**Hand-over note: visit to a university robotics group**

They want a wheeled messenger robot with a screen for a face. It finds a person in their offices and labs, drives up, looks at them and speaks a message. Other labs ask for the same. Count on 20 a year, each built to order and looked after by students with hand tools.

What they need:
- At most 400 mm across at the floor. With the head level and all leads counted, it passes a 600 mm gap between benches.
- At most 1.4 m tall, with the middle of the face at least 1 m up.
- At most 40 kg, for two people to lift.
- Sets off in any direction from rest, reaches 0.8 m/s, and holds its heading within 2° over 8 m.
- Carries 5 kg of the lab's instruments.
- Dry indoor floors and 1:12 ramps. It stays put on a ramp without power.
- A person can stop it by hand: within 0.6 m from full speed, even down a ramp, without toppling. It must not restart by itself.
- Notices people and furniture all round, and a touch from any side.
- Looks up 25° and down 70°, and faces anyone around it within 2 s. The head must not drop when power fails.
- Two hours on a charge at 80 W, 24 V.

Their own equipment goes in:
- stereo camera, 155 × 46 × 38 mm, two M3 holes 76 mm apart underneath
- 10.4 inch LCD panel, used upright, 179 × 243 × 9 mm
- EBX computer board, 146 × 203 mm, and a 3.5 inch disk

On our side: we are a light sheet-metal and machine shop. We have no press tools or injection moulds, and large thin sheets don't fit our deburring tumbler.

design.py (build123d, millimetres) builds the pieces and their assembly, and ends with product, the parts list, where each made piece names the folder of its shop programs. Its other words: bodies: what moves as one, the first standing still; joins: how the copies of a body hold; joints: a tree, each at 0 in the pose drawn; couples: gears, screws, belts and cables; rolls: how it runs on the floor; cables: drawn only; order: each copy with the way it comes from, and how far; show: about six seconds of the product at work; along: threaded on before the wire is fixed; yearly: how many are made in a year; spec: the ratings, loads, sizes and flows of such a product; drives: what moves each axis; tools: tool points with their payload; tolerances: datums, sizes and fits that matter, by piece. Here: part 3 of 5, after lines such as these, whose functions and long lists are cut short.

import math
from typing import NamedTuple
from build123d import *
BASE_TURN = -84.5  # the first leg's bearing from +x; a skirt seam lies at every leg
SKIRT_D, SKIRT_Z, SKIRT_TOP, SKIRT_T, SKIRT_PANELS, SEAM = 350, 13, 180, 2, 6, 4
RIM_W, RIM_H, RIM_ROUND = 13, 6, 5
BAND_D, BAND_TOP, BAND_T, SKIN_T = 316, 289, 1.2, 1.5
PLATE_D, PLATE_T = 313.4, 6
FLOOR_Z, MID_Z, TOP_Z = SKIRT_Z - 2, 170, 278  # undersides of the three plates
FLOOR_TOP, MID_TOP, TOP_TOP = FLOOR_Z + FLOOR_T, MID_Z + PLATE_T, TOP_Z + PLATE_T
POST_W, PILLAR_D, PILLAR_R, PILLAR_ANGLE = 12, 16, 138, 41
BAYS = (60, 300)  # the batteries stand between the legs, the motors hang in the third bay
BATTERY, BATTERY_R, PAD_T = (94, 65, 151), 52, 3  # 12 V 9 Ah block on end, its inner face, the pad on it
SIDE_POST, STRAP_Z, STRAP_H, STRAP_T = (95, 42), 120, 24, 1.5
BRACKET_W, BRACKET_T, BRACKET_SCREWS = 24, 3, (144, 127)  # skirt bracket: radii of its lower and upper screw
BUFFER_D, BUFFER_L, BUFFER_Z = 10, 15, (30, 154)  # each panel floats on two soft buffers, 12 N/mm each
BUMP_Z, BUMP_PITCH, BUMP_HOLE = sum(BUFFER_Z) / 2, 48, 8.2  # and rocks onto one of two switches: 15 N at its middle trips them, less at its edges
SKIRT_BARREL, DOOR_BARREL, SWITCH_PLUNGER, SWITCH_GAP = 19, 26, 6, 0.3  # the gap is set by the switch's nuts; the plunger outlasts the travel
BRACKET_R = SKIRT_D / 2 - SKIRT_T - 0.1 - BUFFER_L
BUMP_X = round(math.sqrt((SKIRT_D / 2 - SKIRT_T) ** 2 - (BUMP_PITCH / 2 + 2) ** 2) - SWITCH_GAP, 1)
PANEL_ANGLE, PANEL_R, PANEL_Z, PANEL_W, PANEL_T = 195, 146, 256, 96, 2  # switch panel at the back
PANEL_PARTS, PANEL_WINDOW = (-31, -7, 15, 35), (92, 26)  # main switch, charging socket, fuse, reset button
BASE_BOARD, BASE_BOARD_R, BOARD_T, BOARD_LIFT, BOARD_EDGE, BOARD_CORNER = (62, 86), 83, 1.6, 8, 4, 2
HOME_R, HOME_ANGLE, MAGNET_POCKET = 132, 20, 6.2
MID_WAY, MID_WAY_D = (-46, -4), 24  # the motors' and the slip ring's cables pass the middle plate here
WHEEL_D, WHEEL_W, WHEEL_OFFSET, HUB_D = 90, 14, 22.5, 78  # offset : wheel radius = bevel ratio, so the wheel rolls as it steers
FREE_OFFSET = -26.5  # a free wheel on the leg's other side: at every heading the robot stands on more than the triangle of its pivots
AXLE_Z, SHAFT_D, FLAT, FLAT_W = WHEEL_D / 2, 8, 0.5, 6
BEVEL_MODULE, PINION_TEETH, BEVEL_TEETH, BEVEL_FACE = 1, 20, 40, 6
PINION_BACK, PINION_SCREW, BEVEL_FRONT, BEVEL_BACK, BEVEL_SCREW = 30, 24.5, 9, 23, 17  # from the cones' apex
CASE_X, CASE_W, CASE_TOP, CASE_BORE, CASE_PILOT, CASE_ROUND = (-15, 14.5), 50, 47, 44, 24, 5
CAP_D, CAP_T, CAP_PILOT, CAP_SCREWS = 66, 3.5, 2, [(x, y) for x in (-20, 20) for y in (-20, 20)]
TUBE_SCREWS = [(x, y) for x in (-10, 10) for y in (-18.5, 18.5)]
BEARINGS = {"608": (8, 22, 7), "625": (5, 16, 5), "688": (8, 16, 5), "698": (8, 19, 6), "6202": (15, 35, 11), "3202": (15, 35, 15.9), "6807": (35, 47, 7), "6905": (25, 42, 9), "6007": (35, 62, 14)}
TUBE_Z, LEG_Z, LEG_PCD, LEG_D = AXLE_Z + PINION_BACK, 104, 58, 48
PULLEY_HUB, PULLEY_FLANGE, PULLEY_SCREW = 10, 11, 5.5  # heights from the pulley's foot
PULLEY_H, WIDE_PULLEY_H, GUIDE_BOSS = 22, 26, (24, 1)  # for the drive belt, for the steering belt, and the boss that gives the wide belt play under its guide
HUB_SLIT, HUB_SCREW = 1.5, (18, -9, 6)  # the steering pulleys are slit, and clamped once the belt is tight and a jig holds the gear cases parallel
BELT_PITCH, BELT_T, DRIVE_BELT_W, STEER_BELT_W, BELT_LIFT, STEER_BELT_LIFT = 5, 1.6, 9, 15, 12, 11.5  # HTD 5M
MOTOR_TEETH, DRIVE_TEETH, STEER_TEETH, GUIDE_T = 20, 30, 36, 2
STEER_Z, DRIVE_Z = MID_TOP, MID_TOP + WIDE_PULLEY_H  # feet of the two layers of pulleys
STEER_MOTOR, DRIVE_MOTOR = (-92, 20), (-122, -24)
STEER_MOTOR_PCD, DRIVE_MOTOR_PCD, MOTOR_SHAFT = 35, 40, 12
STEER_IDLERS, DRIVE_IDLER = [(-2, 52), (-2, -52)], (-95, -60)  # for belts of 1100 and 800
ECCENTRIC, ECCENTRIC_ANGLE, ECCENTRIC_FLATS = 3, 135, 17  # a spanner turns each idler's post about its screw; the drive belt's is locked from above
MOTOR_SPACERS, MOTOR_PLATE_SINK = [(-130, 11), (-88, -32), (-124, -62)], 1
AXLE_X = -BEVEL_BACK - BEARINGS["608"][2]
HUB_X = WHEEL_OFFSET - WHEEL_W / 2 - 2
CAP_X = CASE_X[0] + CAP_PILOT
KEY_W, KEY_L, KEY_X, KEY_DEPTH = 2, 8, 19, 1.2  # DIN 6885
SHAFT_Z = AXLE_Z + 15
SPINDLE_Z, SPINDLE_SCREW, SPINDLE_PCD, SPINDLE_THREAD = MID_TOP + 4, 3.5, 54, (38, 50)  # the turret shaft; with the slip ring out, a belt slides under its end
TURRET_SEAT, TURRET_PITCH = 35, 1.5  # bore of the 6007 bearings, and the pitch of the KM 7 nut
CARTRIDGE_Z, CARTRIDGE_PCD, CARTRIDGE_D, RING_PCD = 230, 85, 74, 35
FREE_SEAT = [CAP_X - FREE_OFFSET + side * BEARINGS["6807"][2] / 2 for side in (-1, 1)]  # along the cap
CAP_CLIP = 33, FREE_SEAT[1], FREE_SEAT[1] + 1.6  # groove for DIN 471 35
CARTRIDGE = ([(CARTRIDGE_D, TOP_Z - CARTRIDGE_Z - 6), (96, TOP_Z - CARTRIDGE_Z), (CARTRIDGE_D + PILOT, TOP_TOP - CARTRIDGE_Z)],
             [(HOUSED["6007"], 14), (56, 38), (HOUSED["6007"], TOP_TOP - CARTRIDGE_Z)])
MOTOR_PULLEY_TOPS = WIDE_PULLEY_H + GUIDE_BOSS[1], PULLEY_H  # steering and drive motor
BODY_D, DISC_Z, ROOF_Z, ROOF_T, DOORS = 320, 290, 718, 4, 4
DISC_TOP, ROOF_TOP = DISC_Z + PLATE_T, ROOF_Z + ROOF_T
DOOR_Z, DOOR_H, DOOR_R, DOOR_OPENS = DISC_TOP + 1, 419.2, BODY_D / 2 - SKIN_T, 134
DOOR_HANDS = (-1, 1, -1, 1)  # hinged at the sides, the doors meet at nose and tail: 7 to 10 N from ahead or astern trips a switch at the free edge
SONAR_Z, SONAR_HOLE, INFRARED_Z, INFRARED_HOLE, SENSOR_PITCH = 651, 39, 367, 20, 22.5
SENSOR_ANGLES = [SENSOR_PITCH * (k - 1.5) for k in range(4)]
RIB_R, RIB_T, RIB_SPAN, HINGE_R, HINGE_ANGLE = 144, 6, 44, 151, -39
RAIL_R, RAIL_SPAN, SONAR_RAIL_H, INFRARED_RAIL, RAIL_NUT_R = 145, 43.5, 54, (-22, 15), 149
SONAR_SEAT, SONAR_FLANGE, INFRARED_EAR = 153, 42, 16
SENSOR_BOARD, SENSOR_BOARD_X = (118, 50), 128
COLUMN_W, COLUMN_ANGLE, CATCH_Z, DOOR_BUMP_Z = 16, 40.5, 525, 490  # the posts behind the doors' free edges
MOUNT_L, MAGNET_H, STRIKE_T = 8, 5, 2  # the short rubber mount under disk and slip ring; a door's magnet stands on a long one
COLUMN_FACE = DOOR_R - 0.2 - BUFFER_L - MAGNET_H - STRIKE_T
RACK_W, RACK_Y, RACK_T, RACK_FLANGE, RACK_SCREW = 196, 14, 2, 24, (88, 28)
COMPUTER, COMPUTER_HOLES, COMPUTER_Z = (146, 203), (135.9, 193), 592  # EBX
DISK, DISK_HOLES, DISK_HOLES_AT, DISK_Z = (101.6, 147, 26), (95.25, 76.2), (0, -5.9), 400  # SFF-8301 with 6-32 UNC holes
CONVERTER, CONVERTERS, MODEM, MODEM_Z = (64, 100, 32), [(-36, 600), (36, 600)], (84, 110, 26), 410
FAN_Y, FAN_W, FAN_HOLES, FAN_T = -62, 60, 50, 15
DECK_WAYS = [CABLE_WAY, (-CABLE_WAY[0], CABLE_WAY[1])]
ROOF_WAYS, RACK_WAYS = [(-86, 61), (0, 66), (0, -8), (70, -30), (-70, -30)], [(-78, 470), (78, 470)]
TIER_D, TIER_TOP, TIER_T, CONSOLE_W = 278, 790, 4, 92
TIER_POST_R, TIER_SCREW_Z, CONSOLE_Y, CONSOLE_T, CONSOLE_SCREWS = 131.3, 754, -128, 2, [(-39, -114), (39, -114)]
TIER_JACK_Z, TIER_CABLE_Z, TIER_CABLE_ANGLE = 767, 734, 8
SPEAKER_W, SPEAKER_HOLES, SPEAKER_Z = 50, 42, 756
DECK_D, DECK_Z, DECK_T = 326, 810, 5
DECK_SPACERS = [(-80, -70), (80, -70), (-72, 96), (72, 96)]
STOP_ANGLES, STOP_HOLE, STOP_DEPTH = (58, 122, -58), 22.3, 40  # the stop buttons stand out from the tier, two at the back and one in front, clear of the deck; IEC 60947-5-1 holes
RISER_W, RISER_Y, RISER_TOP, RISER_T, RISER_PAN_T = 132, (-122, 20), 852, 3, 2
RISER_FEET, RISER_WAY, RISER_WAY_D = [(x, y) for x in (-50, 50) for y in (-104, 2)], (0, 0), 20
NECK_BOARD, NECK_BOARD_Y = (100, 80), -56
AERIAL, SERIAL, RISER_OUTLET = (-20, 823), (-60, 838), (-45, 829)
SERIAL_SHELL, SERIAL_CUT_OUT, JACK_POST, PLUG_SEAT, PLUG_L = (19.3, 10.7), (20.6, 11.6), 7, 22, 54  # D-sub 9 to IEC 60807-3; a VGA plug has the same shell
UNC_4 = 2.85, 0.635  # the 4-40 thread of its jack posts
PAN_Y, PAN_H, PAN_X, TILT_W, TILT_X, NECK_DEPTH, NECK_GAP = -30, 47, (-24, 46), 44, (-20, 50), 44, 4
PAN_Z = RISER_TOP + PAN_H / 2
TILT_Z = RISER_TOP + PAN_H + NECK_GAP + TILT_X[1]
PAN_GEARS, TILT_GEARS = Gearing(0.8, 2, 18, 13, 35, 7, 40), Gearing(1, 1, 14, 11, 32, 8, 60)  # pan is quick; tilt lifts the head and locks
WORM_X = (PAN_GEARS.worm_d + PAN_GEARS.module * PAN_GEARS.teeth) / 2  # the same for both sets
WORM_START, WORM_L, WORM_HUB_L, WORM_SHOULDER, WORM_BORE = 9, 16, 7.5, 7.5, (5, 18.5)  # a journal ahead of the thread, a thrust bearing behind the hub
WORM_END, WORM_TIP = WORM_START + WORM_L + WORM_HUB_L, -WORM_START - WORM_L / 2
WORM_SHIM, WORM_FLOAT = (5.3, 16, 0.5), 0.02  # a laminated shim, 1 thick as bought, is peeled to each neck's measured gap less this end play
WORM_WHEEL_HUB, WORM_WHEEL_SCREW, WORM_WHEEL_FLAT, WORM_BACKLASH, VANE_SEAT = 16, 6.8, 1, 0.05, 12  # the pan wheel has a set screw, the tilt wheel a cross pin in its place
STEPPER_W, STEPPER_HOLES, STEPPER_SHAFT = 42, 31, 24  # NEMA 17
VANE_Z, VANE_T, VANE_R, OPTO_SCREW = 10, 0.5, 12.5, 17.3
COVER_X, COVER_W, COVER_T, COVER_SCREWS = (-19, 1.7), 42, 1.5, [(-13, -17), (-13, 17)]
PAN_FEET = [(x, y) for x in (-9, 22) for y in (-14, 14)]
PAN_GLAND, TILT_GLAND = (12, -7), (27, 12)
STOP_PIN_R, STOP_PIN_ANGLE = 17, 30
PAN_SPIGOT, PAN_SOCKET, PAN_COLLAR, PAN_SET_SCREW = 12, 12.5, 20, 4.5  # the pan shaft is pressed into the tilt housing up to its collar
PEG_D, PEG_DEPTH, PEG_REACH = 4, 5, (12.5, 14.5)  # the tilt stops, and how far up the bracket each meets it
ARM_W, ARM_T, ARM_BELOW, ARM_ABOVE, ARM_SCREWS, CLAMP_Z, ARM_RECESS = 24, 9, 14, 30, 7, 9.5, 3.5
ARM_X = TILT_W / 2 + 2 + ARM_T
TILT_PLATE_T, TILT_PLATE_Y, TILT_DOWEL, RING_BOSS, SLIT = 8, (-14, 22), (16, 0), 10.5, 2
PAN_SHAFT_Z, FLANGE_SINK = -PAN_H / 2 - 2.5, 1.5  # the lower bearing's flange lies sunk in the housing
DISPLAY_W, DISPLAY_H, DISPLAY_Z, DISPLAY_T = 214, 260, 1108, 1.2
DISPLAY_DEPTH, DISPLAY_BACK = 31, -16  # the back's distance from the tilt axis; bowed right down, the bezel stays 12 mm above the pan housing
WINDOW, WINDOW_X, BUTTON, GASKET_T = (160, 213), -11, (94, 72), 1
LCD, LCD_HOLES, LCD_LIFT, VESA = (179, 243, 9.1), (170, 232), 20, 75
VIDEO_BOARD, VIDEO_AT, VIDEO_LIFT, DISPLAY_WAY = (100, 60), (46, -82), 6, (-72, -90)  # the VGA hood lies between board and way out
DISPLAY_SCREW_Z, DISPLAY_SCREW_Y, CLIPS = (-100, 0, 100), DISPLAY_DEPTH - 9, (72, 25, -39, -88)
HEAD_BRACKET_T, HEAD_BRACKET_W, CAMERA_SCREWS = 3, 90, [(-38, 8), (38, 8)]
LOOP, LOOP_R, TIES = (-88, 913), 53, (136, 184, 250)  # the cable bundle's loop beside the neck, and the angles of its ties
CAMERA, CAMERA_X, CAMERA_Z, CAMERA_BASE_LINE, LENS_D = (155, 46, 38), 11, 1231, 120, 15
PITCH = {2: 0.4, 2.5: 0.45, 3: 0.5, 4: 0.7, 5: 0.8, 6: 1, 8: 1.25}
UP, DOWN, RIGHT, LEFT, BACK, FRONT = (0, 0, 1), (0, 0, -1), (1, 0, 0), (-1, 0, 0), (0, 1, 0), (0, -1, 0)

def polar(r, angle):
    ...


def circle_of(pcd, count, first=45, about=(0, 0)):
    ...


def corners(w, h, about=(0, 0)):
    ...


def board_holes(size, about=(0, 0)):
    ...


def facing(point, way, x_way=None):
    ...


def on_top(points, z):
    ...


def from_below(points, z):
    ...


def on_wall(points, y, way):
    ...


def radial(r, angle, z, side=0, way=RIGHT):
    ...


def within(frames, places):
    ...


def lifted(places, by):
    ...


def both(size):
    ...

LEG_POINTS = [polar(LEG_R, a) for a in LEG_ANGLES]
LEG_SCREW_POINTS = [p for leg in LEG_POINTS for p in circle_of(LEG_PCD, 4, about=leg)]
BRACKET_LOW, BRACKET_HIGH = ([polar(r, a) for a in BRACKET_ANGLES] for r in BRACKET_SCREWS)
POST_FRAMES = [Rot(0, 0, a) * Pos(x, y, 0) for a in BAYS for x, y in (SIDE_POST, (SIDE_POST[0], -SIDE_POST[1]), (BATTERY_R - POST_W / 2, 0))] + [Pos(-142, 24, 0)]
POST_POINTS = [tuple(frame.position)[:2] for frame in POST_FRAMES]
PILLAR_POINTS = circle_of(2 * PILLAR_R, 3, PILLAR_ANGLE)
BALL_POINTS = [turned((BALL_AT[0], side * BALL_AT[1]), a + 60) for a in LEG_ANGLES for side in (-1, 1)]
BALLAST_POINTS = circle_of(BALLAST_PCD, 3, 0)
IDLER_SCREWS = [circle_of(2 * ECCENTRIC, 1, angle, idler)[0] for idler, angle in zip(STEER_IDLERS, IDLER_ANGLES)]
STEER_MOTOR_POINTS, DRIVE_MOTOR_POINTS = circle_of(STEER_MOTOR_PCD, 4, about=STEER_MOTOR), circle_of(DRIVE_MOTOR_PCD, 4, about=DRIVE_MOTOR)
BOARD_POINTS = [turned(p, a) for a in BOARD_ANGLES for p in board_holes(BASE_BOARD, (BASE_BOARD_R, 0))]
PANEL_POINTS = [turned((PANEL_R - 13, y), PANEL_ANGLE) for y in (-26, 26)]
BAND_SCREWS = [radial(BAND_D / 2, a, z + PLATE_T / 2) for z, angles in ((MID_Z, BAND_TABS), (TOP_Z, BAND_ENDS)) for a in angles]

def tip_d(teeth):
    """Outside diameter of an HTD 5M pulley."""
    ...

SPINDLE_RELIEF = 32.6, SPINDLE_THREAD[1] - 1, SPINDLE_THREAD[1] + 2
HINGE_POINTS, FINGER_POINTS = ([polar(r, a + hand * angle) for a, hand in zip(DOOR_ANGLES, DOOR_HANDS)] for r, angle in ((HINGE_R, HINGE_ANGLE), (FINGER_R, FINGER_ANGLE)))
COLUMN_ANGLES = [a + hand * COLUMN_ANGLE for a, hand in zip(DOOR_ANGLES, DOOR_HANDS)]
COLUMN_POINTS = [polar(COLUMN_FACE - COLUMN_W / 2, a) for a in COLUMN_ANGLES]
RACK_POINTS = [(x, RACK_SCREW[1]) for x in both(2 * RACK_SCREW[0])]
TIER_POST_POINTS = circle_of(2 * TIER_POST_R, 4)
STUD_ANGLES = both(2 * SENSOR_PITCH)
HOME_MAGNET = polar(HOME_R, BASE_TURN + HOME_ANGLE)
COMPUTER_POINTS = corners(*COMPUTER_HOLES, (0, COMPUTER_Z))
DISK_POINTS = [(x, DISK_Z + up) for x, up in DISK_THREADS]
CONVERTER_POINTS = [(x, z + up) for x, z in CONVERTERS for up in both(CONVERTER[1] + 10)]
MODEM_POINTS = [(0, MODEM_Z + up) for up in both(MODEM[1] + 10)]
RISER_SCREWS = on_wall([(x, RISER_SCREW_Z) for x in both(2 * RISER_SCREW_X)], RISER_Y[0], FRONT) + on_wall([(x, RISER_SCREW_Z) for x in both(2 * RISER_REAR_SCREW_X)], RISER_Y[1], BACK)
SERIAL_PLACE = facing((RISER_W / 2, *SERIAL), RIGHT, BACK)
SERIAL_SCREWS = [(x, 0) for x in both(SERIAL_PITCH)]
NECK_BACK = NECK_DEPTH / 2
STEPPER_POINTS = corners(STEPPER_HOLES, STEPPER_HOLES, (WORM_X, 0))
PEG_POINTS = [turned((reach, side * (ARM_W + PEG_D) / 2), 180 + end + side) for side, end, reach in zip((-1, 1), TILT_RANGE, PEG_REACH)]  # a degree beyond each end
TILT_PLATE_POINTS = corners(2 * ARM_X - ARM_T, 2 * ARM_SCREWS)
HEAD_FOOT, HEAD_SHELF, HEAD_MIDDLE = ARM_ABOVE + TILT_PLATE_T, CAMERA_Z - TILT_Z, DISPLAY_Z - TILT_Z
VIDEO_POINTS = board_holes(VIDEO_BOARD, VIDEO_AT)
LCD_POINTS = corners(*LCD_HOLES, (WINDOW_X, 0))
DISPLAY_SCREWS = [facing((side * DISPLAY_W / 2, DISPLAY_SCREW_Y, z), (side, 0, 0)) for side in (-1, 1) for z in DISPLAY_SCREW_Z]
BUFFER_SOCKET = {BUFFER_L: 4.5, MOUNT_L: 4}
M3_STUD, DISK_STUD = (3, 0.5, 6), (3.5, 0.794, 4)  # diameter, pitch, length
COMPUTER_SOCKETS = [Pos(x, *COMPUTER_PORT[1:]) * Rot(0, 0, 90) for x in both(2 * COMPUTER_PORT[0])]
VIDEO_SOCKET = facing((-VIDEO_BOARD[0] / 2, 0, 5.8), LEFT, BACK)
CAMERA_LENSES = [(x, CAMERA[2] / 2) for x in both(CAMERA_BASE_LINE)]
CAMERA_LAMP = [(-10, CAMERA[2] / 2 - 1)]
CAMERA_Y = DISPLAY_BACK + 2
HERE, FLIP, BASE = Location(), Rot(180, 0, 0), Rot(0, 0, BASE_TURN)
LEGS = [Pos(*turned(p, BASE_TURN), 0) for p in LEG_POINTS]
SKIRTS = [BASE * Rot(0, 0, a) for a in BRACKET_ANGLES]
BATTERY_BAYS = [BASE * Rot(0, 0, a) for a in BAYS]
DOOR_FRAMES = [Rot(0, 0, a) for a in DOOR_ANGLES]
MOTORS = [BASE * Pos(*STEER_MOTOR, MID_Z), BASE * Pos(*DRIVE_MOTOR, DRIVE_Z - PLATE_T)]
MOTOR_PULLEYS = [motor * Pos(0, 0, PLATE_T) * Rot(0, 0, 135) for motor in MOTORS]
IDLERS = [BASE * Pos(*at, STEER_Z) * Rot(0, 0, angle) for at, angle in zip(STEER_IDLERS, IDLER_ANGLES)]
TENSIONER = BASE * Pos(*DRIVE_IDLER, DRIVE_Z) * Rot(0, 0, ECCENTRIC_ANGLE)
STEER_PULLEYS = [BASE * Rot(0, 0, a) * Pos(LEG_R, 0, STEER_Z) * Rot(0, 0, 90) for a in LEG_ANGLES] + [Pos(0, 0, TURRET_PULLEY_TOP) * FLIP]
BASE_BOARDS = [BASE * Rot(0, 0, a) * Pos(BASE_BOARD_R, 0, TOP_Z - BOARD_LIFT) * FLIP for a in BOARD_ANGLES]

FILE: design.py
PANEL = BASE * Rot(0, 0, PANEL_ANGLE)
CAP = facing((CAP_X, 0, AXLE_Z), LEFT, UP)
RING_Z = MID_Z - MOUNT_L  # the slip ring's body hangs on rubber, so that the turret shaft alone guides it
PAN, TILT = Pos(0, PAN_Y, PAN_Z), Pos(0, PAN_Y, TILT_Z) * Rot(0, 90, 0)
NECKS, HEAD = [PAN, TILT], Pos(0, PAN_Y, TILT_Z)
DISPLAY = HEAD * Pos(0, DISPLAY_BACK - DISPLAY_DEPTH, HEAD_MIDDLE)
CAMERA_FRAME = HEAD * Pos(CAMERA_X, CAMERA_Y, HEAD_SHELF)
STEPPER = facing((WORM_X, NECK_BACK, 0), FRONT, UP)
WORM = facing((WORM_X, WORM_TIP, 0), BACK, UP)
ARMS = [HEAD * facing((-ARM_X, 0, 0), RIGHT, BACK), HEAD * facing((ARM_X, 0, 0), LEFT, FRONT)]
CLIP_EYE = DISPLAY_W / 2 + 7.2, 13
SHAFT_SCREW = SHAFT_D / 2 - FLAT  # where a set screw's tip meets a shaft's flat
STOP_NUT_R = math.sqrt((TIER_D / 2 - SKIN_T) ** 2 - (27 / 2) ** 2)  # the nut's flats bear on the curved shroud


def along_axle(x):
    return facing((x, 0, AXLE_Z), RIGHT, UP)


def in_doors(r, angles, heights):
    return within(DOOR_FRAMES, [radial(r, a, z, way=LEFT) for z in heights for a in angles])


def on_loop(angle, out=0, y=0):
    x, z = polar(LOOP_R + out, angle)
    return LOOP[0] + x, PAN_Y + y, LOOP[1] + z


def on_lead(a, b):
    """Round a cable, half way from a to b."""
    return facing((Vector(a) + Vector(b)) / 2, Vector(b) - Vector(a))


def flipped(places):
    return [place * FLIP for place in places]


def belt_wheel(at, teeth):
    return at, tip_d(teeth) / 2 + BELT_T / 2


def belt_idler(at):
    return at, -BEARINGS["6202"][1] / 2 - BELT_T / 2


STEER_BELT = [belt_wheel(LEG_POINTS[0], STEER_TEETH), belt_wheel(LEG_POINTS[1], STEER_TEETH), belt_wheel(STEER_MOTOR, MOTOR_TEETH), belt_idler(STEER_IDLERS[0]),
              belt_wheel((0, 0), STEER_TEETH), belt_idler(STEER_IDLERS[1]), belt_wheel(LEG_POINTS[2], STEER_TEETH)]
DRIVE_BELT = [belt_wheel(LEG_POINTS[0], DRIVE_TEETH), belt_wheel(LEG_POINTS[1], DRIVE_TEETH), belt_wheel(DRIVE_MOTOR, MOTOR_TEETH), belt_idler(DRIVE_IDLER), belt_wheel(LEG_POINTS[2], DRIVE_TEETH)]

JACK = (0, -13), (6.5, -13), (6.5, -8), (8, -8), (8, 0), (10, 0), (10, 2), (5.6, 2), (5.6, -7), (0, -7)
PUSH_BUTTON = (0, -16), (8, -16), (8, -9), (10, -9), (10, 0), (14, 0), (13, 1.2), (9.6, 1.2), (9.6, 0.5), (0, 0.5)
BUTTON_CAP = (0, 0.5), (9.4, 0.5), (9, 2.5), (0, 3)
HEAD_LEAD = (100, 19, -149), (88, 32, -154), (76, 45, -159), (40, 146, -160), (-20, 146, -140), (-60, 120, -140)  # under the display and round the tilt motor
TIER_LEAD = (160, -35, 730), (153, -62, 748), (146.5, -35, TIER_JACK_Z), (146.5, -14, TIER_JACK_Z)  # along the tier to the angled plug, inside the skirt's width
PLACES = {}
# Base frame
PLACES["Middle plate"] = [BASE * Pos(0, 0, MID_Z)]
PLACES["Base grommet"] = within(BASE, on_top([MID_WAY], MID_TOP))
PLACES["Floor plate"] = [BASE * Pos(0, 0, FLOOR_Z)]
PLACES["Top plate"] = [BASE * Pos(0, 0, TOP_Z)]
PLACES["Anti-tip ball"] = within(BASE, on_top(BALL_POINTS, FLOOR_Z))
PLACES["Ballast"] = [BASE * Pos(0, 0, FLOOR_TOP)]
PLACES["Ballast screw"] = within(BASE, from_below(BALLAST_POINTS, FLOOR_Z))
PLACES["Post"] = within(BASE, lifted(POST_FRAMES, FLOOR_TOP))
PLACES["Post top screw"] = within(BASE, on_top(POST_POINTS, MID_TOP))
PLACES["Post foot screw"] = within(BASE, from_below(POST_POINTS, FLOOR_Z))
PLACES["Pillar"] = within(BASE, on_top(PILLAR_POINTS, MID_TOP))
PLACES["Pillar foot screw"] = within(BASE, from_below(PILLAR_POINTS, MID_Z))
PLACES["Pillar top screw"] = within(BASE, on_top(PILLAR_POINTS, TOP_TOP))
PLACES["Battery"] = within(BATTERY_BAYS, [Pos(BATTERY_R, 0, FLOOR_TOP)])
PLACES["Battery pad"] = within(BATTERY_BAYS, [Pos(BATTERY_R + 78, 0, MID_Z) * FLIP])
PLACES["Battery strap"] = within(BATTERY_BAYS, [Pos(0, 0, STRAP_Z)])
PLACES["Strap screw"] = within(BATTERY_BAYS, [radial(SIDE_POST[0] + POST_W / 2 + STRAP_T, 0, STRAP_Z, y) for y in both(2 * SIDE_POST[1])])
PLACES["Band"] = [BASE]
PLACES["Band screw"] = within(BASE, BAND_SCREWS)
# Skirt
PLACES["Skirt panel"] = SKIRTS
PLACES["Skirt rim"] = lifted(SKIRTS, SKIRT_TOP - RIM_H)
PLACES["Skirt screw"] = within(SKIRTS, [radial(SKIRT_D / 2, 0, z) for z in BUFFER_Z])
PLACES["Skirt buffer"] = within(SKIRTS, [radial(BRACKET_R, 0, z) for z in BUFFER_Z])
PLACES["Skirt bracket"] = SKIRTS
PLACES["Buffer nut"] = within(SKIRTS, [radial(BRACKET_R - BRACKET_T, 0, z, way=LEFT) for z in BUFFER_Z])
PLACES["Skirt switch"] = within(SKIRTS, [radial(BUMP_X, 0, BUMP_Z, y) for y in both(BUMP_PITCH)])
PLACES["Skirt switch nut"] = within(SKIRTS, [radial(r, 0, BUMP_Z, y, way) for y in both(BUMP_PITCH) for r, way in ((BRACKET_R, RIGHT), (BRACKET_R - BRACKET_T, LEFT))])
PLACES["Bracket nut"] = within(SKIRTS, [Pos(BRACKET_SCREWS[0], 0, FLOOR_TOP + BRACKET_T)])
PLACES["Bracket top screw"] = within(BASE, from_below(BRACKET_HIGH, MID_Z - BRACKET_T))
PLACES["Bracket foot screw"] = within(BASE, from_below(BRACKET_LOW, FLOOR_Z))
# Legs
PLACES["Leg housing"] = within(BASE, on_top(LEG_POINTS, LEG_Z))
PLACES["Leg screw"] = within(BASE, on_top(LEG_SCREW_POINTS, MID_TOP))
PLACES["Leg bearing outer"] = within(LEGS, [Pos(0, 0, LEG_Z + 9) * FLIP, Pos(0, 0, MID_TOP - 9)])
PLACES["Leg bearing inner"] = PLACES["Leg bearing outer"]

PLACES["Leg sleeve"] = lifted(LEGS, LEG_Z + BEARINGS["6905"][2])
PLACES["Steering tube"] = lifted(LEGS, TUBE_Z)
PLACES["Tube screw"] = within(LEGS, on_top(TUBE_SCREWS, AXLE_Z + CASE_TOP + 6))
PLACES["Gear case"] = lifted(LEGS, AXLE_Z)
PLACES["Case cap"] = within(LEGS, [CAP])
PLACES["Cap screw"] = within(LEGS, within(CAP, on_top(CAP_SCREWS, CAP_PILOT + CAP_T)))
PLACES["Shaft bearing outer"] = within(LEGS, [Pos(0, 0, TUBE_Z + 6) * FLIP, Pos(0, 0, DRIVE_Z - 6)])
PLACES["Shaft bearing inner"] = PLACES["Shaft bearing outer"]
PLACES["Drive shaft"] = lifted(LEGS, SHAFT_Z)
PLACES["Bevel pinion"] = lifted(LEGS, AXLE_Z)
PLACES["Pinion screw"] = within(LEGS, [radial(SHAFT_SCREW + 4, 0, AXLE_Z + PINION_SCREW)])
PLACES["Bevel gear"] = within(LEGS, [facing((0, 0, AXLE_Z), LEFT, UP)])
PLACES["Bevel screw"] = within(LEGS, [Pos(-BEVEL_SCREW, 0, AXLE_Z + SHAFT_SCREW + 8)])
PLACES["Axle"] = within(LEGS, [along_axle(AXLE_X)])
PLACES["Axle bearing outer"] = within(LEGS, [along_axle(HUB_X) * FLIP, along_axle(AXLE_X)])
PLACES["Axle bearing inner"] = PLACES["Axle bearing outer"]
PLACES["Wheel key"] = within(LEGS, [Pos(KEY_X, 0, AXLE_Z + SHAFT_D / 2 - KEY_DEPTH)])
PLACES["Wheel hub"] = within(LEGS, [along_axle(HUB_X)])
PLACES["Wheel washer"] = within(LEGS, [along_axle(HUB_X + 12)])
PLACES["Wheel screw"] = lifted(PLACES["Wheel washer"], 1)
PLACES["Free hub"] = within(LEGS, [along_axle(FREE_OFFSET + WHEEL_W / 2) * FLIP])
PLACES["Free bearing outer"] = lifted(PLACES["Case cap"], FREE_SEAT[0])
PLACES["Free bearing inner"] = PLACES["Free bearing outer"]
PLACES["Free wheel clip"] = lifted(PLACES["Case cap"], CAP_CLIP[1] + 0.1)
PLACES["Tyre"] = [leg * along_axle(x) for x in (WHEEL_OFFSET, FREE_OFFSET) for leg in LEGS]
# Motors, pulleys and belts
PLACES["Steering pulley"] = STEER_PULLEYS
PLACES["Steering pulley screw"] = within(STEER_PULLEYS, [facing(HUB_SCREW, FRONT)])
PLACES["Drive pulley"] = lifted(LEGS, DRIVE_Z)
PLACES["Drive pulley screw"] = within(LEGS, [radial(SHAFT_SCREW + 10, 0, DRIVE_Z + PULLEY_SCREW)])
PLACES["Steering motor"] = MOTORS[:1]
PLACES["Steering motor shaft"] = lifted(MOTOR_PULLEYS[:1], -PLATE_T)
PLACES["Drive motor"] = MOTORS[1:]
PLACES["Drive motor shaft"] = lifted(MOTOR_PULLEYS[1:], -PLATE_T)
PLACES["Motor screw"] = within(BASE, on_top(STEER_MOTOR_POINTS, STEER_Z) + on_top(DRIVE_MOTOR_POINTS, DRIVE_Z))
PLACES["Motor plate"] = [BASE * Pos(0, 0, DRIVE_Z - PLATE_T)]
PLACES["Motor spacer"] = within(BASE, on_top(MOTOR_SPACERS, MID_TOP))
PLACES["Motor plate screw"] = within(BASE, on_top(MOTOR_SPACERS, DRIVE_Z - MOTOR_PLATE_SINK))
PLACES["Wide motor pulley"] = MOTOR_PULLEYS[:1]
PLACES["Motor pulley"] = MOTOR_PULLEYS[1:]
PLACES["Motor pulley screw"] = within(MOTOR_PULLEYS, [radial(MOTOR_SHAFT / 2 - FLAT + 8, 0, PULLEY_SCREW)])
PLACES["Belt guide"] = [pulley * Pos(0, 0, top) for pulley, top in zip(MOTOR_PULLEYS, MOTOR_PULLEY_TOPS)]
PLACES["Guide screw"] = lifted(PLACES["Belt guide"], GUIDE_T)
PLACES["Idler post"] = IDLERS
PLACES["Idler washer"] = within(BASE, from_below(IDLER_SCREWS, MID_Z))
PLACES["Idler screw"] = lifted(PLACES["Idler washer"], 1.6)
PLACES["Eccentric post"] = [TENSIONER]
PLACES["Eccentric screw"] = [TENSIONER * Pos(ECCENTRIC, 0, PULLEY_H)]
PLACES["Wide idler outer"] = lifted(IDLERS, PULLEY_FLANGE)
PLACES["Wide idler inner"] = PLACES["Wide idler outer"]
PLACES["Idler outer"] = lifted([TENSIONER], PULLEY_FLANGE)
PLACES["Idler inner"] = PLACES["Idler outer"]
PLACES["Steering belt"] = [BASE * Pos(0, 0, STEER_Z + STEER_BELT_LIFT)]
PLACES["Drive belt"] = [BASE * Pos(0, 0, DRIVE_Z + BELT_LIFT)]
# Turret bearing and slip ring
PLACES["Turret housing"] = [BASE * Pos(0, 0, CARTRIDGE_Z)]
PLACES["Housing screw"] = within(BASE, on_top(circle_of(CARTRIDGE_PCD, 4), TOP_TOP))
PLACES["Turret bearing outer"] = [Pos(0, 0, CARTRIDGE_Z + 14) * FLIP, Pos(0, 0, CARTRIDGE_Z + CARTRIDGE[1][1][1])]
PLACES["Turret bearing inner"] = PLACES["Turret bearing outer"]
PLACES["Turret sleeve"] = [Pos(0, 0, CARTRIDGE_Z + BEARINGS["6007"][2])]
PLACES["Turret shaft"] = [Pos(0, 0, SPINDLE_Z)]
PLACES["Locknut"] = [Pos(0, 0, CARTRIDGE_Z - 8)]
PLACES["Slip ring buffer"] = within(BASE, from_below(circle_of(RING_PCD, 3, 0), MID_Z))
PLACES["Slip ring"] = [BASE * Pos(0, 0, RING_Z)]
PLACES["Slip ring rotor"] = PLACES["Slip ring"]
PLACES["Slip ring screw"] = within(BASE, from_below(circle_of(RING_PCD, 3, 0), RING_Z - 3))
PLACES["Rotor screw"] = [radial(7.98 + 4, BASE_TURN + BAYS[0], SPINDLE_Z + SPINDLE_SCREW)]
PLACES["Home switch"] = within(BASE, from_below([polar(HOME_R, HOME_ANGLE)], TOP_Z))
PLACES["Home magnet"] = flipped(on_top([HOME_MAGNET], DISC_Z + 3))
# Base electrics
PLACES["Motion board"] = BASE_BOARDS[:1]
PLACES["Amplifier board"] = BASE_BOARDS[1::2]
PLACES["Power board"] = BASE_BOARDS[2:3]
PLACES["Board spacer"] = within(BASE, from_below(BOARD_POINTS, TOP_Z))
PLACES["Board screw"] = lifted(PLACES["Board spacer"], BOARD_LIFT + BOARD_T)
PLACES["Switch panel"] = [PANEL]
PLACES["Panel nut"] = within(BASE, from_below(PANEL_POINTS, TOP_Z - PANEL_T))
PLACES["Panel screw"] = within(BASE, on_top(PANEL_POINTS, TOP_TOP))
PLACES["Main switch"] = [PANEL * facing((PANEL_R, PANEL_PARTS[0], PANEL_Z), RIGHT, BACK)]
PLACES["Charging socket"] = [PANEL * radial(PANEL_R, 0, PANEL_Z, PANEL_PARTS[1])]
PLACES["Charging socket nut"] = flipped(lifted(PLACES["Charging socket"], -PANEL_T))
PLACES["Fuse holder"] = [PANEL * radial(PANEL_R, 0, PANEL_Z, PANEL_PARTS[2])]
PLACES["Fuse holder nut"] = flipped(lifted(PLACES["Fuse holder"], -PANEL_T))
PLACES["Reset button"] = [PANEL * radial(PANEL_R, 0, PANEL_Z, PANEL_PARTS[3])]
PLACES["Reset button cap"] = PLACES["Reset button"]
PLACES["Reset button nut"] = flipped(lifted(PLACES["Reset button"], -PANEL_T))
# Turret frame
PLACES["Turret disc"] = [Pos(0, 0, DISC_Z)]
PLACES["Disc screw"] = on_top(circle_of(SPINDLE_PCD, 4), DISC_TOP)
PLACES["Column"] = [Pos(*p, DISC_TOP) * Rot(0, 0, a) for p, a in zip(COLUMN_POINTS, COLUMN_ANGLES)]
PLACES["Column foot screw"] = from_below(COLUMN_POINTS, DISC_Z)
PLACES["Column top screw"] = on_top(COLUMN_POINTS, ROOF_TOP)
PLACES["Roof disc"] = [Pos(0, 0, ROOF_Z)]
PLACES["Roof grommet"] = on_top(ROOF_WAYS, ROOF_TOP)
PLACES["Lower hinge pin"] = on_top(HINGE_POINTS, DISC_Z)
PLACES["Upper hinge pin"] = on_top(HINGE_POINTS, ROOF_TOP - 10)
PLACES["Door buffer"] = [radial(COLUMN_FACE, a, CATCH_Z) for a in COLUMN_ANGLES]
PLACES["Door magnet"] = lifted(PLACES["Door buffer"], BUFFER_L)
PLACES["Door switch"] = [radial(DOOR_R - SWITCH_GAP, a, DOOR_BUMP_Z) for a in COLUMN_ANGLES]
PLACES["Door switch nut"] = [radial(COLUMN_FACE, a, DOOR_BUMP_Z) for a in COLUMN_ANGLES]
# Doors
PLACES["Door skin"] = DOOR_FRAMES
PLACES["Door rib"] = [frame * (Pos(0, 0, z) if hand > 0 else Pos(0, 0, z + RIB_T) * FLIP) for frame, hand in zip(DOOR_FRAMES, DOOR_HANDS) for z in (DOOR_Z, DOOR_Z + DOOR_H - RIB_T)]
PLACES["Hinge bush"] = [place for p in HINGE_POINTS for place in from_below([p], DOOR_Z) + on_top([p], DOOR_Z + DOOR_H)]
PLACES["Door stud"] = in_doors(BODY_D / 2, STUD_ANGLES, (SONAR_Z, INFRARED_Z))
PLACES["Strike"] = lifted(PLACES["Door magnet"], MAGNET_H)
PLACES["Sonar rail"] = lifted(DOOR_FRAMES, SONAR_Z)
PLACES["Infrared rail"] = lifted(DOOR_FRAMES, INFRARED_Z)
PLACES["Rail nut"] = in_doors(RAIL_NUT_R, STUD_ANGLES, (SONAR_Z, INFRARED_Z))
PLACES["Sonar"] = in_doors(SONAR_SEAT, SENSOR_ANGLES, [SONAR_Z])
PLACES["Sonar ring"] = lifted(PLACES["Sonar"], 3)
PLACES["Infrared sensor"] = in_doors(RAIL_R, SENSOR_ANGLES, [INFRARED_Z])
PLACES["Infrared screw"] = in_doors(RAIL_R - 1.6, SENSOR_ANGLES, [INFRARED_Z - INFRARED_EAR])
PLACES["Sensor board"] = within(DOOR_FRAMES, [facing((SENSOR_BOARD_X, 0, SONAR_Z), LEFT, BACK)])
PLACES["Sensor board screw"] = within(PLACES["Sensor board"], on_top(board_holes(SENSOR_BOARD), BOARD_T))
# Computer rack
PLACES["Rack"] = [HERE]
PLACES["Rack nut"] = from_below(RACK_POINTS, ROOF_Z - RACK_T)
PLACES["Rack grommet"] = on_wall(RACK_WAYS, RACK_Y, FRONT)
PLACES["Rack foot screw"] = on_top(RACK_POINTS, DISC_TOP + RACK_T)
PLACES["Rack top screw"] = on_top(RACK_POINTS, ROOF_TOP)
PLACES["Computer standoff"] = on_wall(COMPUTER_POINTS, RACK_Y + RACK_T, FRONT)
PLACES["Computer"] = on_wall([(0, COMPUTER_Z)], RACK_Y - BOARD_LIFT, FRONT)
PLACES["Computer screw"] = lifted(PLACES["Computer standoff"], RACK_T + BOARD_LIFT + BOARD_T)
PLACES["Computer plug"] = within(PLACES["Computer"], COMPUTER_SOCKETS)
PLACES["Computer plug screw"] = within(PLACES["Computer plug"], on_top(SERIAL_SCREWS, PLUG_SEAT))
PLACES["Disk"] = on_wall([(0, DISK_Z)], RACK_Y - MOUNT_L, FRONT)
PLACES["Disk buffer"] = on_wall(DISK_POINTS, RACK_Y - MOUNT_L, BACK)
PLACES["Disk screw"] = on_wall(DISK_POINTS, RACK_Y + RACK_T, BACK)
PLACES["Logic converter"] = on_wall(CONVERTERS[:1], RACK_Y + RACK_T, BACK)
PLACES["Display converter"] = on_wall(CONVERTERS[1:], RACK_Y + RACK_T, BACK)
PLACES["Radio modem"] = on_wall([(0, MODEM_Z)], RACK_Y + RACK_T, BACK)
PLACES["Unit nut"] = on_wall(CONVERTER_POINTS + MODEM_POINTS, RACK_Y, FRONT)
PLACES["Unit screw"] = on_wall(CONVERTER_POINTS + MODEM_POINTS, RACK_Y + RACK_T + 1.5, BACK)
# Upper tier and deck
PLACES["Tier post"] = [Rot(0, 0, 45 + 90 * k) * Pos(TIER_POST_R, 0, ROOF_TOP) for k in range(4)]
PLACES["Tier foot screw"] = from_below(TIER_POST_POINTS, ROOF_Z)
PLACES["Fan"] = [Pos(0, FAN_Y, ROOF_TOP)]
PLACES["Fan screw"] = on_top(corners(FAN_HOLES, FAN_HOLES, (0, FAN_Y)), ROOF_TOP + FAN_T)
PLACES["Console"] = [HERE]
PLACES["Console screw"] = on_top(CONSOLE_SCREWS, ROOF_TOP + CONSOLE_T)
PLACES["Speaker"] = on_wall([(0, SPEAKER_Z)], CONSOLE_Y + CONSOLE_T, BACK)
PLACES["Speaker stud"] = within(PLACES["Speaker"], on_top(corners(SPEAKER_HOLES, SPEAKER_HOLES), -CONSOLE_T))
PLACES["Speaker nut"] = lifted(PLACES["Speaker stud"], CONSOLE_T + 4)
PLACES["Tier shroud"] = [HERE]
PLACES["Shroud screw"] = [radial(TIER_D / 2, a, TIER_SCREW_Z) for a in (45, 135, -45)]
PLACES["Tier socket"] = [radial(TIER_D / 2, 0, TIER_JACK_Z)]
PLACES["Tier socket nut"] = [radial(TIER_D / 2 - SKIN_T - 0.15, 0, TIER_JACK_Z, way=LEFT)]
PLACES["Tier grommet"] = [radial(TIER_D / 2, TIER_CABLE_ANGLE, TIER_CABLE_Z)]
PLACES["Supply plug"] = PLACES["Tier socket"]
PLACES["Stop button"] = [radial(TIER_D / 2, a, TIER_SCREW_Z) for a in STOP_ANGLES]
PLACES["Stop button nut"] = [radial(STOP_NUT_R, a, TIER_SCREW_Z, way=LEFT) for a in STOP_ANGLES]
PLACES["Tier plate"] = [Pos(0, 0, TIER_TOP - TIER_T)]
PLACES["Tier plate grommet"] = on_top(DECK_WAYS, TIER_TOP)
PLACES["Tier top screw"] = on_top(TIER_POST_POINTS, TIER_TOP)
PLACES["Deck spacer"] = on_top(DECK_SPACERS, TIER_TOP)
PLACES["Deck"] = [Pos(0, 0, DECK_Z)]
PLACES["Deck grommet"] = on_top(DECK_WAYS, DECK_Z + DECK_T)
PLACES["Deck screw"] = on_top(DECK_SPACERS, DECK_Z + DECK_T)
# Riser
PLACES["Riser pan"] = [HERE]
PLACES["Riser nut"] = flipped(lifted(RISER_SCREWS, -RISER_T - RISER_PAN_T))
PLACES["Riser pan grommet"] = on_top([RISER_WAY], TIER_TOP + RISER_PAN_T)
PLACES["Riser foot screw"] = on_top(RISER_FEET, TIER_TOP + RISER_PAN_T)
PLACES["Neck board standoff"] = on_top(board_holes(NECK_BOARD, (0, NECK_BOARD_Y)), TIER_TOP)
PLACES["Neck board"] = [Pos(0, NECK_BOARD_Y, TIER_TOP + BOARD_LIFT)]
PLACES["Neck board screw"] = lifted(PLACES["Neck board standoff"], BOARD_LIFT + BOARD_T)
PLACES["Riser cover"] = [HERE]
PLACES["Riser screw"] = RISER_SCREWS
PLACES["Riser grommet"] = on_wall([RISER_OUTLET], RISER_Y[1], BACK)
PLACES["Aerial"] = [facing((-RISER_W / 2, *AERIAL), LEFT)]
PLACES["Aerial nut"] = flipped(lifted(PLACES["Aerial"], -RISER_PAN_T))
PLACES["Serial socket"] = [SERIAL_PLACE]
PLACES["Serial screw"] = within(SERIAL_PLACE, on_top(SERIAL_SCREWS, 1))
PLACES["Serial nut"] = within(SERIAL_PLACE, from_below(SERIAL_SCREWS, -RISER_PAN_T))
PLACES["Serial plug"] = [SERIAL_PLACE]
PLACES["Plug screw"] = within(SERIAL_PLACE, on_top(SERIAL_SCREWS, PLUG_SEAT))
# Neck
PLACES["Pan housing"] = [PAN]
PLACES["Pan foot screw"] = within(PAN, from_below(PAN_FEET, -PAN_H / 2 - RISER_T))
PLACES["Tilt housing"] = [TILT]
PLACES["Flanged bearing outer"] = within(PAN, [Pos(0, 0, PAN_H / 2 - 4), *from_below([(0, 0)], FLANGE_SINK + 4 - PAN_H / 2)]) + within(TILT, [Pos(0, 0, TILT_W / 2 - 4), *from_below([(0, 0)], 4 - TILT_W / 2)])
PLACES["Flanged bearing inner"] = PLACES["Flanged bearing outer"]
PLACES["Pan shaft"] = [PAN * Pos(0, 0, PAN_SHAFT_Z)]
PLACES["Pan sleeve"] = [PAN * Pos(0, 0, -PAN_GEARS.wheel_w / 2) * FLIP]
PLACES["Pan shim"] = lifted(PLACES["Flanged bearing outer"][1:2], 5)
PLACES["Pan clip"] = [PAN * Pos(0, 0, -PAN_H / 2 - 0.7)]
PLACES["Pan set screw"] = within(TILT, [facing((TILT_X[1] - PAN_SET_SCREW, 0, side * (PAN_SPIGOT / 2 - FLAT + 8)), (0, 0, side)) for side in (-1, 1)])
PLACES["Stop pin"] = within(PAN, on_top([polar(STOP_PIN_R, STOP_PIN_ANGLE + 180)], PAN_H / 2 - 5) + from_below([polar(STOP_PIN_R, STOP_PIN_ANGLE)], PAN_H / 2 + NECK_GAP + 5))
PLACES["Tilt peg"] = within(TILT, from_below(PEG_POINTS, PEG_DEPTH - TILT_W / 2))
PLACES["Worm wheel"] = lifted([PAN], -PAN_GEARS.wheel_w / 2)
PLACES["Tilt worm wheel"] = lifted([TILT], -TILT_GEARS.wheel_w / 2)
PLACES["Worm wheel screw"] = [PAN * radial(SHAFT_D / 2 - WORM_WHEEL_FLAT + 5, 90, WORM_WHEEL_SCREW)]
PLACES["Worm wheel pin"] = [TILT * radial(-WORM_WHEEL_HUB / 2, 90, WORM_WHEEL_SCREW)]
PLACES["Vane"] = lifted(NECKS, VANE_Z)
PLACES["Optical switch"] = NECKS
PLACES["Optical switch screw"] = within(NECKS, on_wall([(0, OPTO_SCREW)], NECK_BACK - 3, BACK))
PLACES["Stepper"] = [PAN * STEPPER]
PLACES["Tilt stepper"] = [TILT * STEPPER]
PLACES["Stepper shaft"] = PLACES["Stepper"]
PLACES["Tilt stepper shaft"] = PLACES["Tilt stepper"]
PLACES["Stepper screw"] = within(NECKS, on_wall(STEPPER_POINTS, 3 - NECK_BACK, FRONT))
PLACES["Worm"] = [PAN * WORM]
PLACES["Tilt worm"] = [TILT * WORM]
PLACES["Worm screw"] = within(NECKS, [WORM * radial(2.5 - FLAT + 4, 0, WORM_END - WORM_HUB_L / 2)])
PLACES["Worm bearing outer"] = within(NECKS, [WORM])
PLACES["Worm bearing inner"] = PLACES["Worm bearing outer"]
PLACES["Worm shim"] = within(NECKS, [STEPPER * Pos(0, 0, 2)])
PLACES["Thrust bearing outer"] = lifted(PLACES["Worm shim"], WORM_SHIM[2] - WORM_FLOAT)
PLACES["Thrust bearing inner"] = lifted(PLACES["Thrust bearing outer"], 1.1)
PLACES["Gear cover"] = within(NECKS, on_wall([(0, 0)], NECK_BACK, BACK))
PLACES["Cover screw"] = within(NECKS, on_wall(COVER_SCREWS, NECK_BACK + COVER_T, BACK))
PLACES["Gland"] = [PAN * facing((PAN_X[0], *PAN_GLAND), LEFT), TILT * from_below([TILT_GLAND], -TILT_W / 2)[0]]
PLACES["Tilt shaft"] = [TILT * Pos(0, 0, -ARM_X)]
PLACES["Pinned bracket"] = ARMS[:1]
PLACES["Bracket pin"] = [ARMS[0] * facing((-10, 0, ARM_T / 2), RIGHT)]
PLACES["Clamp bracket"] = ARMS[1:]
PLACES["Clamp screw"] = [ARMS[1] * facing((4 - ARM_W / 2, -CLAMP_Z, ARM_T / 2), LEFT)]
PLACES["Preload washer"] = [ARMS[1] * Pos(0, 0, ARM_RECESS) * FLIP]
PLACES["Preload screw"] = lifted(PLACES["Preload washer"], 1)
PLACES["Tilt plate"] = [HEAD * Pos(0, 0, ARM_ABOVE)]
PLACES["Tilt plate screw"] = within(HEAD, on_top(TILT_PLATE_POINTS, HEAD_FOOT))
PLACES["Tilt plate dowel"] = within(HEAD, on_top([TILT_DOWEL], HEAD_FOOT - 5))
# Head
PLACES["Head bracket"] = [HEAD]
PLACES["Camera bolt"] = [HEAD * Pos(0, 0, HEAD_FOOT + HEAD_BRACKET_T)]
PLACES["Display back"] = [DISPLAY]
PLACES["Display nut"] = within(DISPLAY, flipped(lifted(DISPLAY_SCREWS, -2 * DISPLAY_T - 0.05)))
PLACES["Mount nut"] = within(DISPLAY, on_wall(corners(VESA, VESA), DISPLAY_DEPTH - DISPLAY_T, FRONT))
PLACES["Mount screw"] = within(DISPLAY, on_wall(corners(VESA, VESA), DISPLAY_DEPTH + HEAD_BRACKET_T, BACK))
PLACES["Video standoff"] = within(DISPLAY, on_wall(VIDEO_POINTS, DISPLAY_DEPTH, FRONT))
PLACES["Video board"] = within(DISPLAY, on_wall([VIDEO_AT], DISPLAY_DEPTH - VIDEO_LIFT, FRONT))
PLACES["Video screw"] = lifted(PLACES["Video standoff"], VIDEO_LIFT + BOARD_T)
PLACES["Video plug"] = within(PLACES["Video board"], [VIDEO_SOCKET])
PLACES["Video plug screw"] = within(PLACES["Video plug"], on_top(SERIAL_SCREWS, PLUG_SEAT))
PLACES["Screen standoff"] = within(DISPLAY, on_wall(LCD_POINTS, DISPLAY_DEPTH, FRONT))
PLACES["Screen"] = within(DISPLAY, on_wall([(WINDOW_X, 0)], DISPLAY_DEPTH - LCD_LIFT, FRONT))
PLACES["Screen screw"] = lifted(PLACES["Screen standoff"], LCD_LIFT + 2)
PLACES["Display grommet"] = within(DISPLAY, on_wall([DISPLAY_WAY], DISPLAY_DEPTH, BACK))
PLACES["Bezel"] = [DISPLAY]
PLACES["Screen gasket"] = within(DISPLAY, on_wall([(WINDOW_X, 0)], DISPLAY_T, BACK))
PLACES["Display button"] = within(DISPLAY, on_wall([BUTTON], 0, FRONT))
PLACES["Display button cap"] = PLACES["Display button"]
PLACES["Display button nut"] = within(DISPLAY, [facing((BUTTON[0], DISPLAY_T, BUTTON[1]), BACK, UP)])
PLACES["Display screw"] = within(DISPLAY, DISPLAY_SCREWS)
PLACES["Cable clip"] = within(DISPLAY, [facing((DISPLAY_W / 2, CLIP_EYE[1], z), RIGHT, UP) for z in CLIPS])
PLACES["Lead coupler"] = [DISPLAY * Pos(*CLIP_EYE, CLIPS[0])]
PLACES["Camera"] = [CAMERA_FRAME]
PLACES["Camera lens"] = within(CAMERA_FRAME, on_wall(CAMERA_LENSES, 0, FRONT))
PLACES["Camera lamp"] = within(CAMERA_FRAME, on_wall(CAMERA_LAMP, 0, FRONT))
PLACES["Camera screw"] = within(HEAD, from_below(CAMERA_SCREWS, HEAD_SHELF - HEAD_BRACKET_T))
PLACES["Cable tie"] = [Pos(*on_loop(a)) * Rot(0, -a, 0) * Rot(0, 0, -60) for a in TIES]

PLACES["Lead tie"] = within(DISPLAY, [on_lead(*HEAD_LEAD[:3:2]), on_lead(*HEAD_LEAD[-2:])])
PLACES["Tier lead tie"] = [radial(133, TIER_CABLE_ANGLE, TIER_CABLE_Z)]  # behind the grommet, so that the lead can't be pulled out


# ---------------------------------------------------------------- Parts list
PLATE_ALLOY, SHEET_ALLOY = "aluminium 6061-T6", "aluminium 5052-H32"
SHAFT_STEEL = "alloy steel 42CrMo4"  # quenched and tempered bar: a push of 30 N on the head, which tips the robot, bends the pan shaft with 220 MPa
RED, BLACK, GREY, ANODISED = "#86101f paint", "#161616 paint", "#c4c2bf paint", "#1e2022 anodised aluminium"


def made(material, finish="aluminium", **more):
    return {"material": material, "finish": finish, **more}


def bought(name, finish=None, grams=None, **more):
    return {"bought": name, **({"finish": finish} if finish else {}), **({"grams": grams} if grams else {}), **more}


def thread(d, pitch, z0, z1, male=False, at=(0, 0)):
    return {"male": male, "d": d, "pitch": pitch, "from": [*at, z0], "to": [*at, z1]}


def tapped_at(points, d, z0, z1):
    return [thread(d, PITCH[d], z0, z1, at=p) for p in points]


def buffer(length, stud=M3_STUD, stud_name="M3"):
    return bought(f"rubber buffer {BUFFER_D} x {length}, 40 Shore A, {stud_name} stud, M3 socket", "black rubber", round(length / 4), material="rubber NR",
                  threads=[thread(*stud[:2], 0, -stud[2], male=True), thread(3, PITCH[3], length, length - BUFFER_SOCKET[length])])


def hex_spacer(d, length):
    return bought(f"hexagon spacer M{d}x{length}, male and female", "zinc steel", round(d * length / 16), threads=[thread(d, PITCH[d], 0, -6, male=True), thread(d, PITCH[d], length, max(2, length - 10))])


def grommet(d):
    return bought(f"grommet for a {d} mm hole", "black rubber", 1, material="rubber EPDM")


def bevel(teeth, hub, screw):
    return bought(f"bevel gear module 1, {teeth} teeth, 2:1, bore 8", "blackened steel", material="steel C45", threads=[{"male": False, "d": 4, "pitch": 0.7, "from": [hub / 2, 0, screw], "to": [SHAFT_D / 2, 0, screw]}])


def worm_wheel(gears, **more):
    return bought(f"throated worm wheel module {gears.module}, {gears.teeth} teeth, for a {gears.starts}-start worm of {gears.worm_d}, bore 8", "bronze", material="phosphor bronze", **more)


def hub_thread(gears, d, y0, y1):
    z = gears.wheel_w / 2 + WORM_WHEEL_SCREW
    return {"male": False, "d": d, "pitch": PITCH[d], "from": [0, y0, z], "to": [0, y1, z]}


def gearmotor(name, grams, pcd=0, pulley=0):
    end = PLATE_T + pulley - 1
    return bought(name, "black paint" if pcd else "steel", grams, threads=tapped_at(circle_of(pcd, 4), 4, 0, -8) if pcd else tapped_at([(0, 0)], 4, end, end - 10))


def contact_switch(barrel):
    return bought(f"plunger contact switch M8x1, {barrel} long, 5 V, trips at 0.3 mm of {SWITCH_PLUNGER}", "chrome", 6, threads=[thread(8, 1, -SWITCH_PLUNGER, -SWITCH_PLUNGER - barrel, male=True)])


def stepper(name, grams):
    return bought(name, "black paint", grams, threads=tapped_at(corners(STEPPER_HOLES, STEPPER_HOLES), 3, 0, -4.8))


def jack_threads(sockets):
    return [{"male": False, "d": UNC_4[0], "pitch": UNC_4[1], "from": list((socket * Pos(*p, JACK_POST)).position), "to": list((socket * Pos(*p, JACK_POST - 5)).position)} for socket in sockets for p in SERIAL_SCREWS]


def thumb_screw(finish):
    return bought("D-sub thumb screw 4-40 UNC", finish, 1.5, threads=[thread(*UNC_4, JACK_POST + 1 - PLUG_SEAT, JACK_POST - 4 - PLUG_SEAT, male=True)])


def push_button(name):
    return bought(name, "chrome", 4, threads=[thread(10, 0.75, 0, -9, male=True)])


DRIVE_GEARMOTOR = "DC gear motor 24 V 60 W 3000 rpm, planetary 5.2:1, spring-applied brake 0.15 N m 24 V 3 W, 500-line encoder"
STEERING_GEARMOTOR = "DC gear motor 24 V 30 W 3000 rpm, planetary 66:1, 500-line encoder"
STEPPER_MOTOR = "stepper motor NEMA 17 x 40, 1.8 deg, 0.32 N m, 1 A"
TILT_MOTOR = "stepper motor NEMA 17 x 60, 1.8 deg, 0.65 N m, 1.5 A"
THRUST_BEARING = "thrust ball bearing F5-12M 5x12x4"
WIDE_IDLER = "double-row ball bearing 3202-2Z 15x35x15.9"
DISPLAY_BUTTON, RESET_BUTTON = "push button M10x0.75, 12 V", "push button M10x0.75, 1 NO, 24 V 2 A"
SLIP_RING = "capsule slip ring, 12 ways of 5 A"
STEREO_CAMERA = "stereo camera, 120 mm base line, IEEE 1394, 12 V 2.5 W"
WIDE_WASHER = bought("wide washer 3.2x12x1", "zinc steel", 0.8)
PANEL_NUT = bought("panel nut M12x1", "zinc steel", 2, threads=[thread(12, 1, 0, 3)])
BOARD = made("FR4", "green")

PIECES = {
    "Middle plate": made(PLATE_ALLOY, ANODISED),
    "Base grommet": grommet(MID_WAY_D),
    "Floor plate": made("steel S235", BLACK),
    "Top plate": made(PLATE_ALLOY, ANODISED),
    "Anti-tip ball": bought("ball transfer unit 24 x 21.5 with collar, 5/8 inch ball, 500 N", "zinc steel", 43),
    "Ballast": made("steel S235", BLACK),
    "Ballast screw": bought("ISO10642 M4x12"),
    "Post": made(PLATE_ALLOY),
    "Post top screw": bought("ISO10642 M4x12"),
    "Post foot screw": bought("ISO10642 M4x12"),
    "Pillar": made(PLATE_ALLOY),
    "Pillar foot screw": bought("ISO4762 M6x16"),
    "Pillar top screw": bought("ISO10642 M6x16"),
    "Battery": bought("lithium iron phosphate battery 12.8 V 9 Ah, 15 A, for two in series, 151 x 65 x 94", "dark grey plastic", 1200),
    "Battery pad": made("foam", "black foam"),
    "Battery strap": made(SHEET_ALLOY),
    "Strap screw": bought("ISO7380 M4x10"),
    "Band": made(SHEET_ALLOY, BLACK),
    "Band screw": bought("ISO7380 M3x8", "blackened steel"),
    "Skirt panel": made(SHEET_ALLOY, RED),
    "Skirt rim": made(SHEET_ALLOY, RED),
    "Skirt screw": bought("ISO10642 M3x6", RED),
    "Skirt buffer": buffer(BUFFER_L),
    "Skirt bracket": made(SHEET_ALLOY),
    "Buffer nut": bought("ISO4032 M3"),
    "Skirt switch": contact_switch(SKIRT_BARREL),
    "Skirt switch nut": bought("ISO4035 M8x1"),
    "Bracket nut": bought("CLINCH M4"),
    "Bracket top screw": bought("ISO4762 M4x8"),
    "Bracket foot screw": bought("ISO10642 M4x12"),
    "Leg housing": made(PLATE_ALLOY),
    "Leg screw": bought("ISO10642 M4x12"),
    "Leg bearing outer": bought("ball bearing 6905-2Z 25x42x9", "steel", 28),
    "Leg bearing inner": bought("ball bearing 6905-2Z 25x42x9", "steel", 14),
    "Leg sleeve": made(PLATE_ALLOY),
    "Steering tube": made(PLATE_ALLOY),
    "Tube screw": bought("ISO4762 M4x12"),
    "Gear case": made(PLATE_ALLOY, ANODISED),
    "Case cap": made(PLATE_ALLOY, ANODISED),
    "Cap screw": bought("ISO10642 M3x10"),
    "Shaft bearing outer": bought("BEARING 698"),
    "Shaft bearing inner": bought("BEARING 698"),
    "Drive shaft": made("steel C45", "steel"),
    "Bevel pinion": bevel(PINION_TEETH, 16, PINION_SCREW),
    "Pinion screw": bought("ISO4026 M4x4"),
    "Bevel gear": bevel(BEVEL_TEETH, 24, BEVEL_SCREW),
    "Bevel screw": bought("ISO4026 M4x8"),
    "Axle": made("steel C45", "steel"),
    "Axle bearing outer": bought("BEARING 608"),
    "Axle bearing inner": bought("BEARING 608"),
    "Wheel key": bought("parallel key DIN 6885 A 2x2x8", "steel", 0.3),
    "Wheel hub": made(PLATE_ALLOY),
    "Tyre": made("rubber NR", "black rubber"),
    "Wheel washer": WIDE_WASHER,
    "Wheel screw": bought("ISO7380 M3x8"),
    "Free hub": made(PLATE_ALLOY),
    "Free bearing outer": bought("ball bearing 6807-2Z C3 35x47x7", "steel", 18),
    "Free bearing inner": bought("ball bearing 6807-2Z C3 35x47x7", "steel", 11),
    "Free wheel clip": bought("retaining ring clip DIN 471 35x1.5", "blackened steel", 4, material="spring steel", flexible=True),
    "Steering pulley": made(PLATE_ALLOY),
    "Steering pulley screw": bought("ISO4762 M4x16"),
    "Drive pulley": made(PLATE_ALLOY),
    "Drive pulley screw": bought("ISO4026 M4x10"),
    "Steering motor": gearmotor(STEERING_GEARMOTOR, 850, STEER_MOTOR_PCD),
    "Steering motor shaft": gearmotor(STEERING_GEARMOTOR, 50, pulley=MOTOR_PULLEY_TOPS[0]),
    "Drive motor": gearmotor(DRIVE_GEARMOTOR, 1400, DRIVE_MOTOR_PCD),
    "Drive motor shaft": gearmotor(DRIVE_GEARMOTOR, 50, pulley=MOTOR_PULLEY_TOPS[1]),
    "Motor screw": bought("ISO10642 M4x12"),
    "Motor plate": made(PLATE_ALLOY, ANODISED),
    "Motor spacer": made(PLATE_ALLOY),
    "Motor plate screw": bought("ISO4762 M4x30"),
    "Wide motor pulley": made(PLATE_ALLOY),
    "Motor pulley": made(PLATE_ALLOY),
    "Motor pulley screw": bought("ISO4026 M4x8"),
    "Belt guide": made(SHEET_ALLOY),
    "Guide screw": bought("ISO7380 M4x10"),
    "Idler post": made("stainless steel 303", "stainless steel"),
    "Idler washer": bought("ISO7089 M6"),
    "Idler screw": bought("ISO4762 M6x16"),
    "Eccentric post": made("stainless steel 303", "stainless steel"),
    "Eccentric screw": bought("ISO4762 M5x30"),
    "Wide idler outer": bought(WIDE_IDLER, "steel", 42),
    "Wide idler inner": bought(WIDE_IDLER, "steel", 24),
    "Idler outer": bought("BEARING 6202"),
    "Idler inner": bought("BEARING 6202"),
    "Steering belt": bought("toothed belt HTD 1100-5M-15, high-torque grade", "black rubber", 65, material="rubber CR"),
    "Drive belt": bought("toothed belt HTD 800-5M-9", "black rubber", 29, material="rubber CR"),
    "Turret housing": made(PLATE_ALLOY),
    "Housing screw": bought("ISO10642 M5x12"),
    "Turret bearing outer": bought("ball bearing 6007-2Z 35x62x14", "steel", 100),
    "Turret bearing inner": bought("ball bearing 6007-2Z 35x62x14", "steel", 55),
    "Turret sleeve": made(PLATE_ALLOY),
    "Turret shaft": made("steel C45", "steel", threads=[thread(TURRET_SEAT, TURRET_PITCH, SPINDLE_THREAD[0], SPINDLE_RELIEF[1], male=True)]),
    "Locknut": bought("bearing nut KM 7, M35x1.5", "steel", 60, threads=[thread(TURRET_SEAT, TURRET_PITCH, 0, 8)]),
    "Slip ring buffer": buffer(MOUNT_L),
    "Slip ring": bought(SLIP_RING, "black plastic", 70),
    "Slip ring rotor": bought(SLIP_RING, "brass", 20),
    "Slip ring screw": bought("ISO7380 M3x6"),
    "Rotor screw": bought("ISO4026 M4x4"),
    "Home switch": bought("Hall switch M8x1, 5 V", "chrome", 14, threads=[thread(8, 1, 0, TOP_Z - DISC_Z + 1, male=True)]),
    "Home magnet": bought("MAGNET 6x3"),
    "Motion board": BOARD,
    "Amplifier board": BOARD,
    "Power board": BOARD,
    "Board spacer": hex_spacer(3, BOARD_LIFT),
    "Board screw": bought("ISO7380 M3x6"),
    "Switch panel": made(SHEET_ALLOY, BLACK),
    "Panel nut": bought("CLINCH M4"),
    "Panel screw": bought("ISO10642 M4x12"),
    "Main switch": bought("SWITCH rocker"),
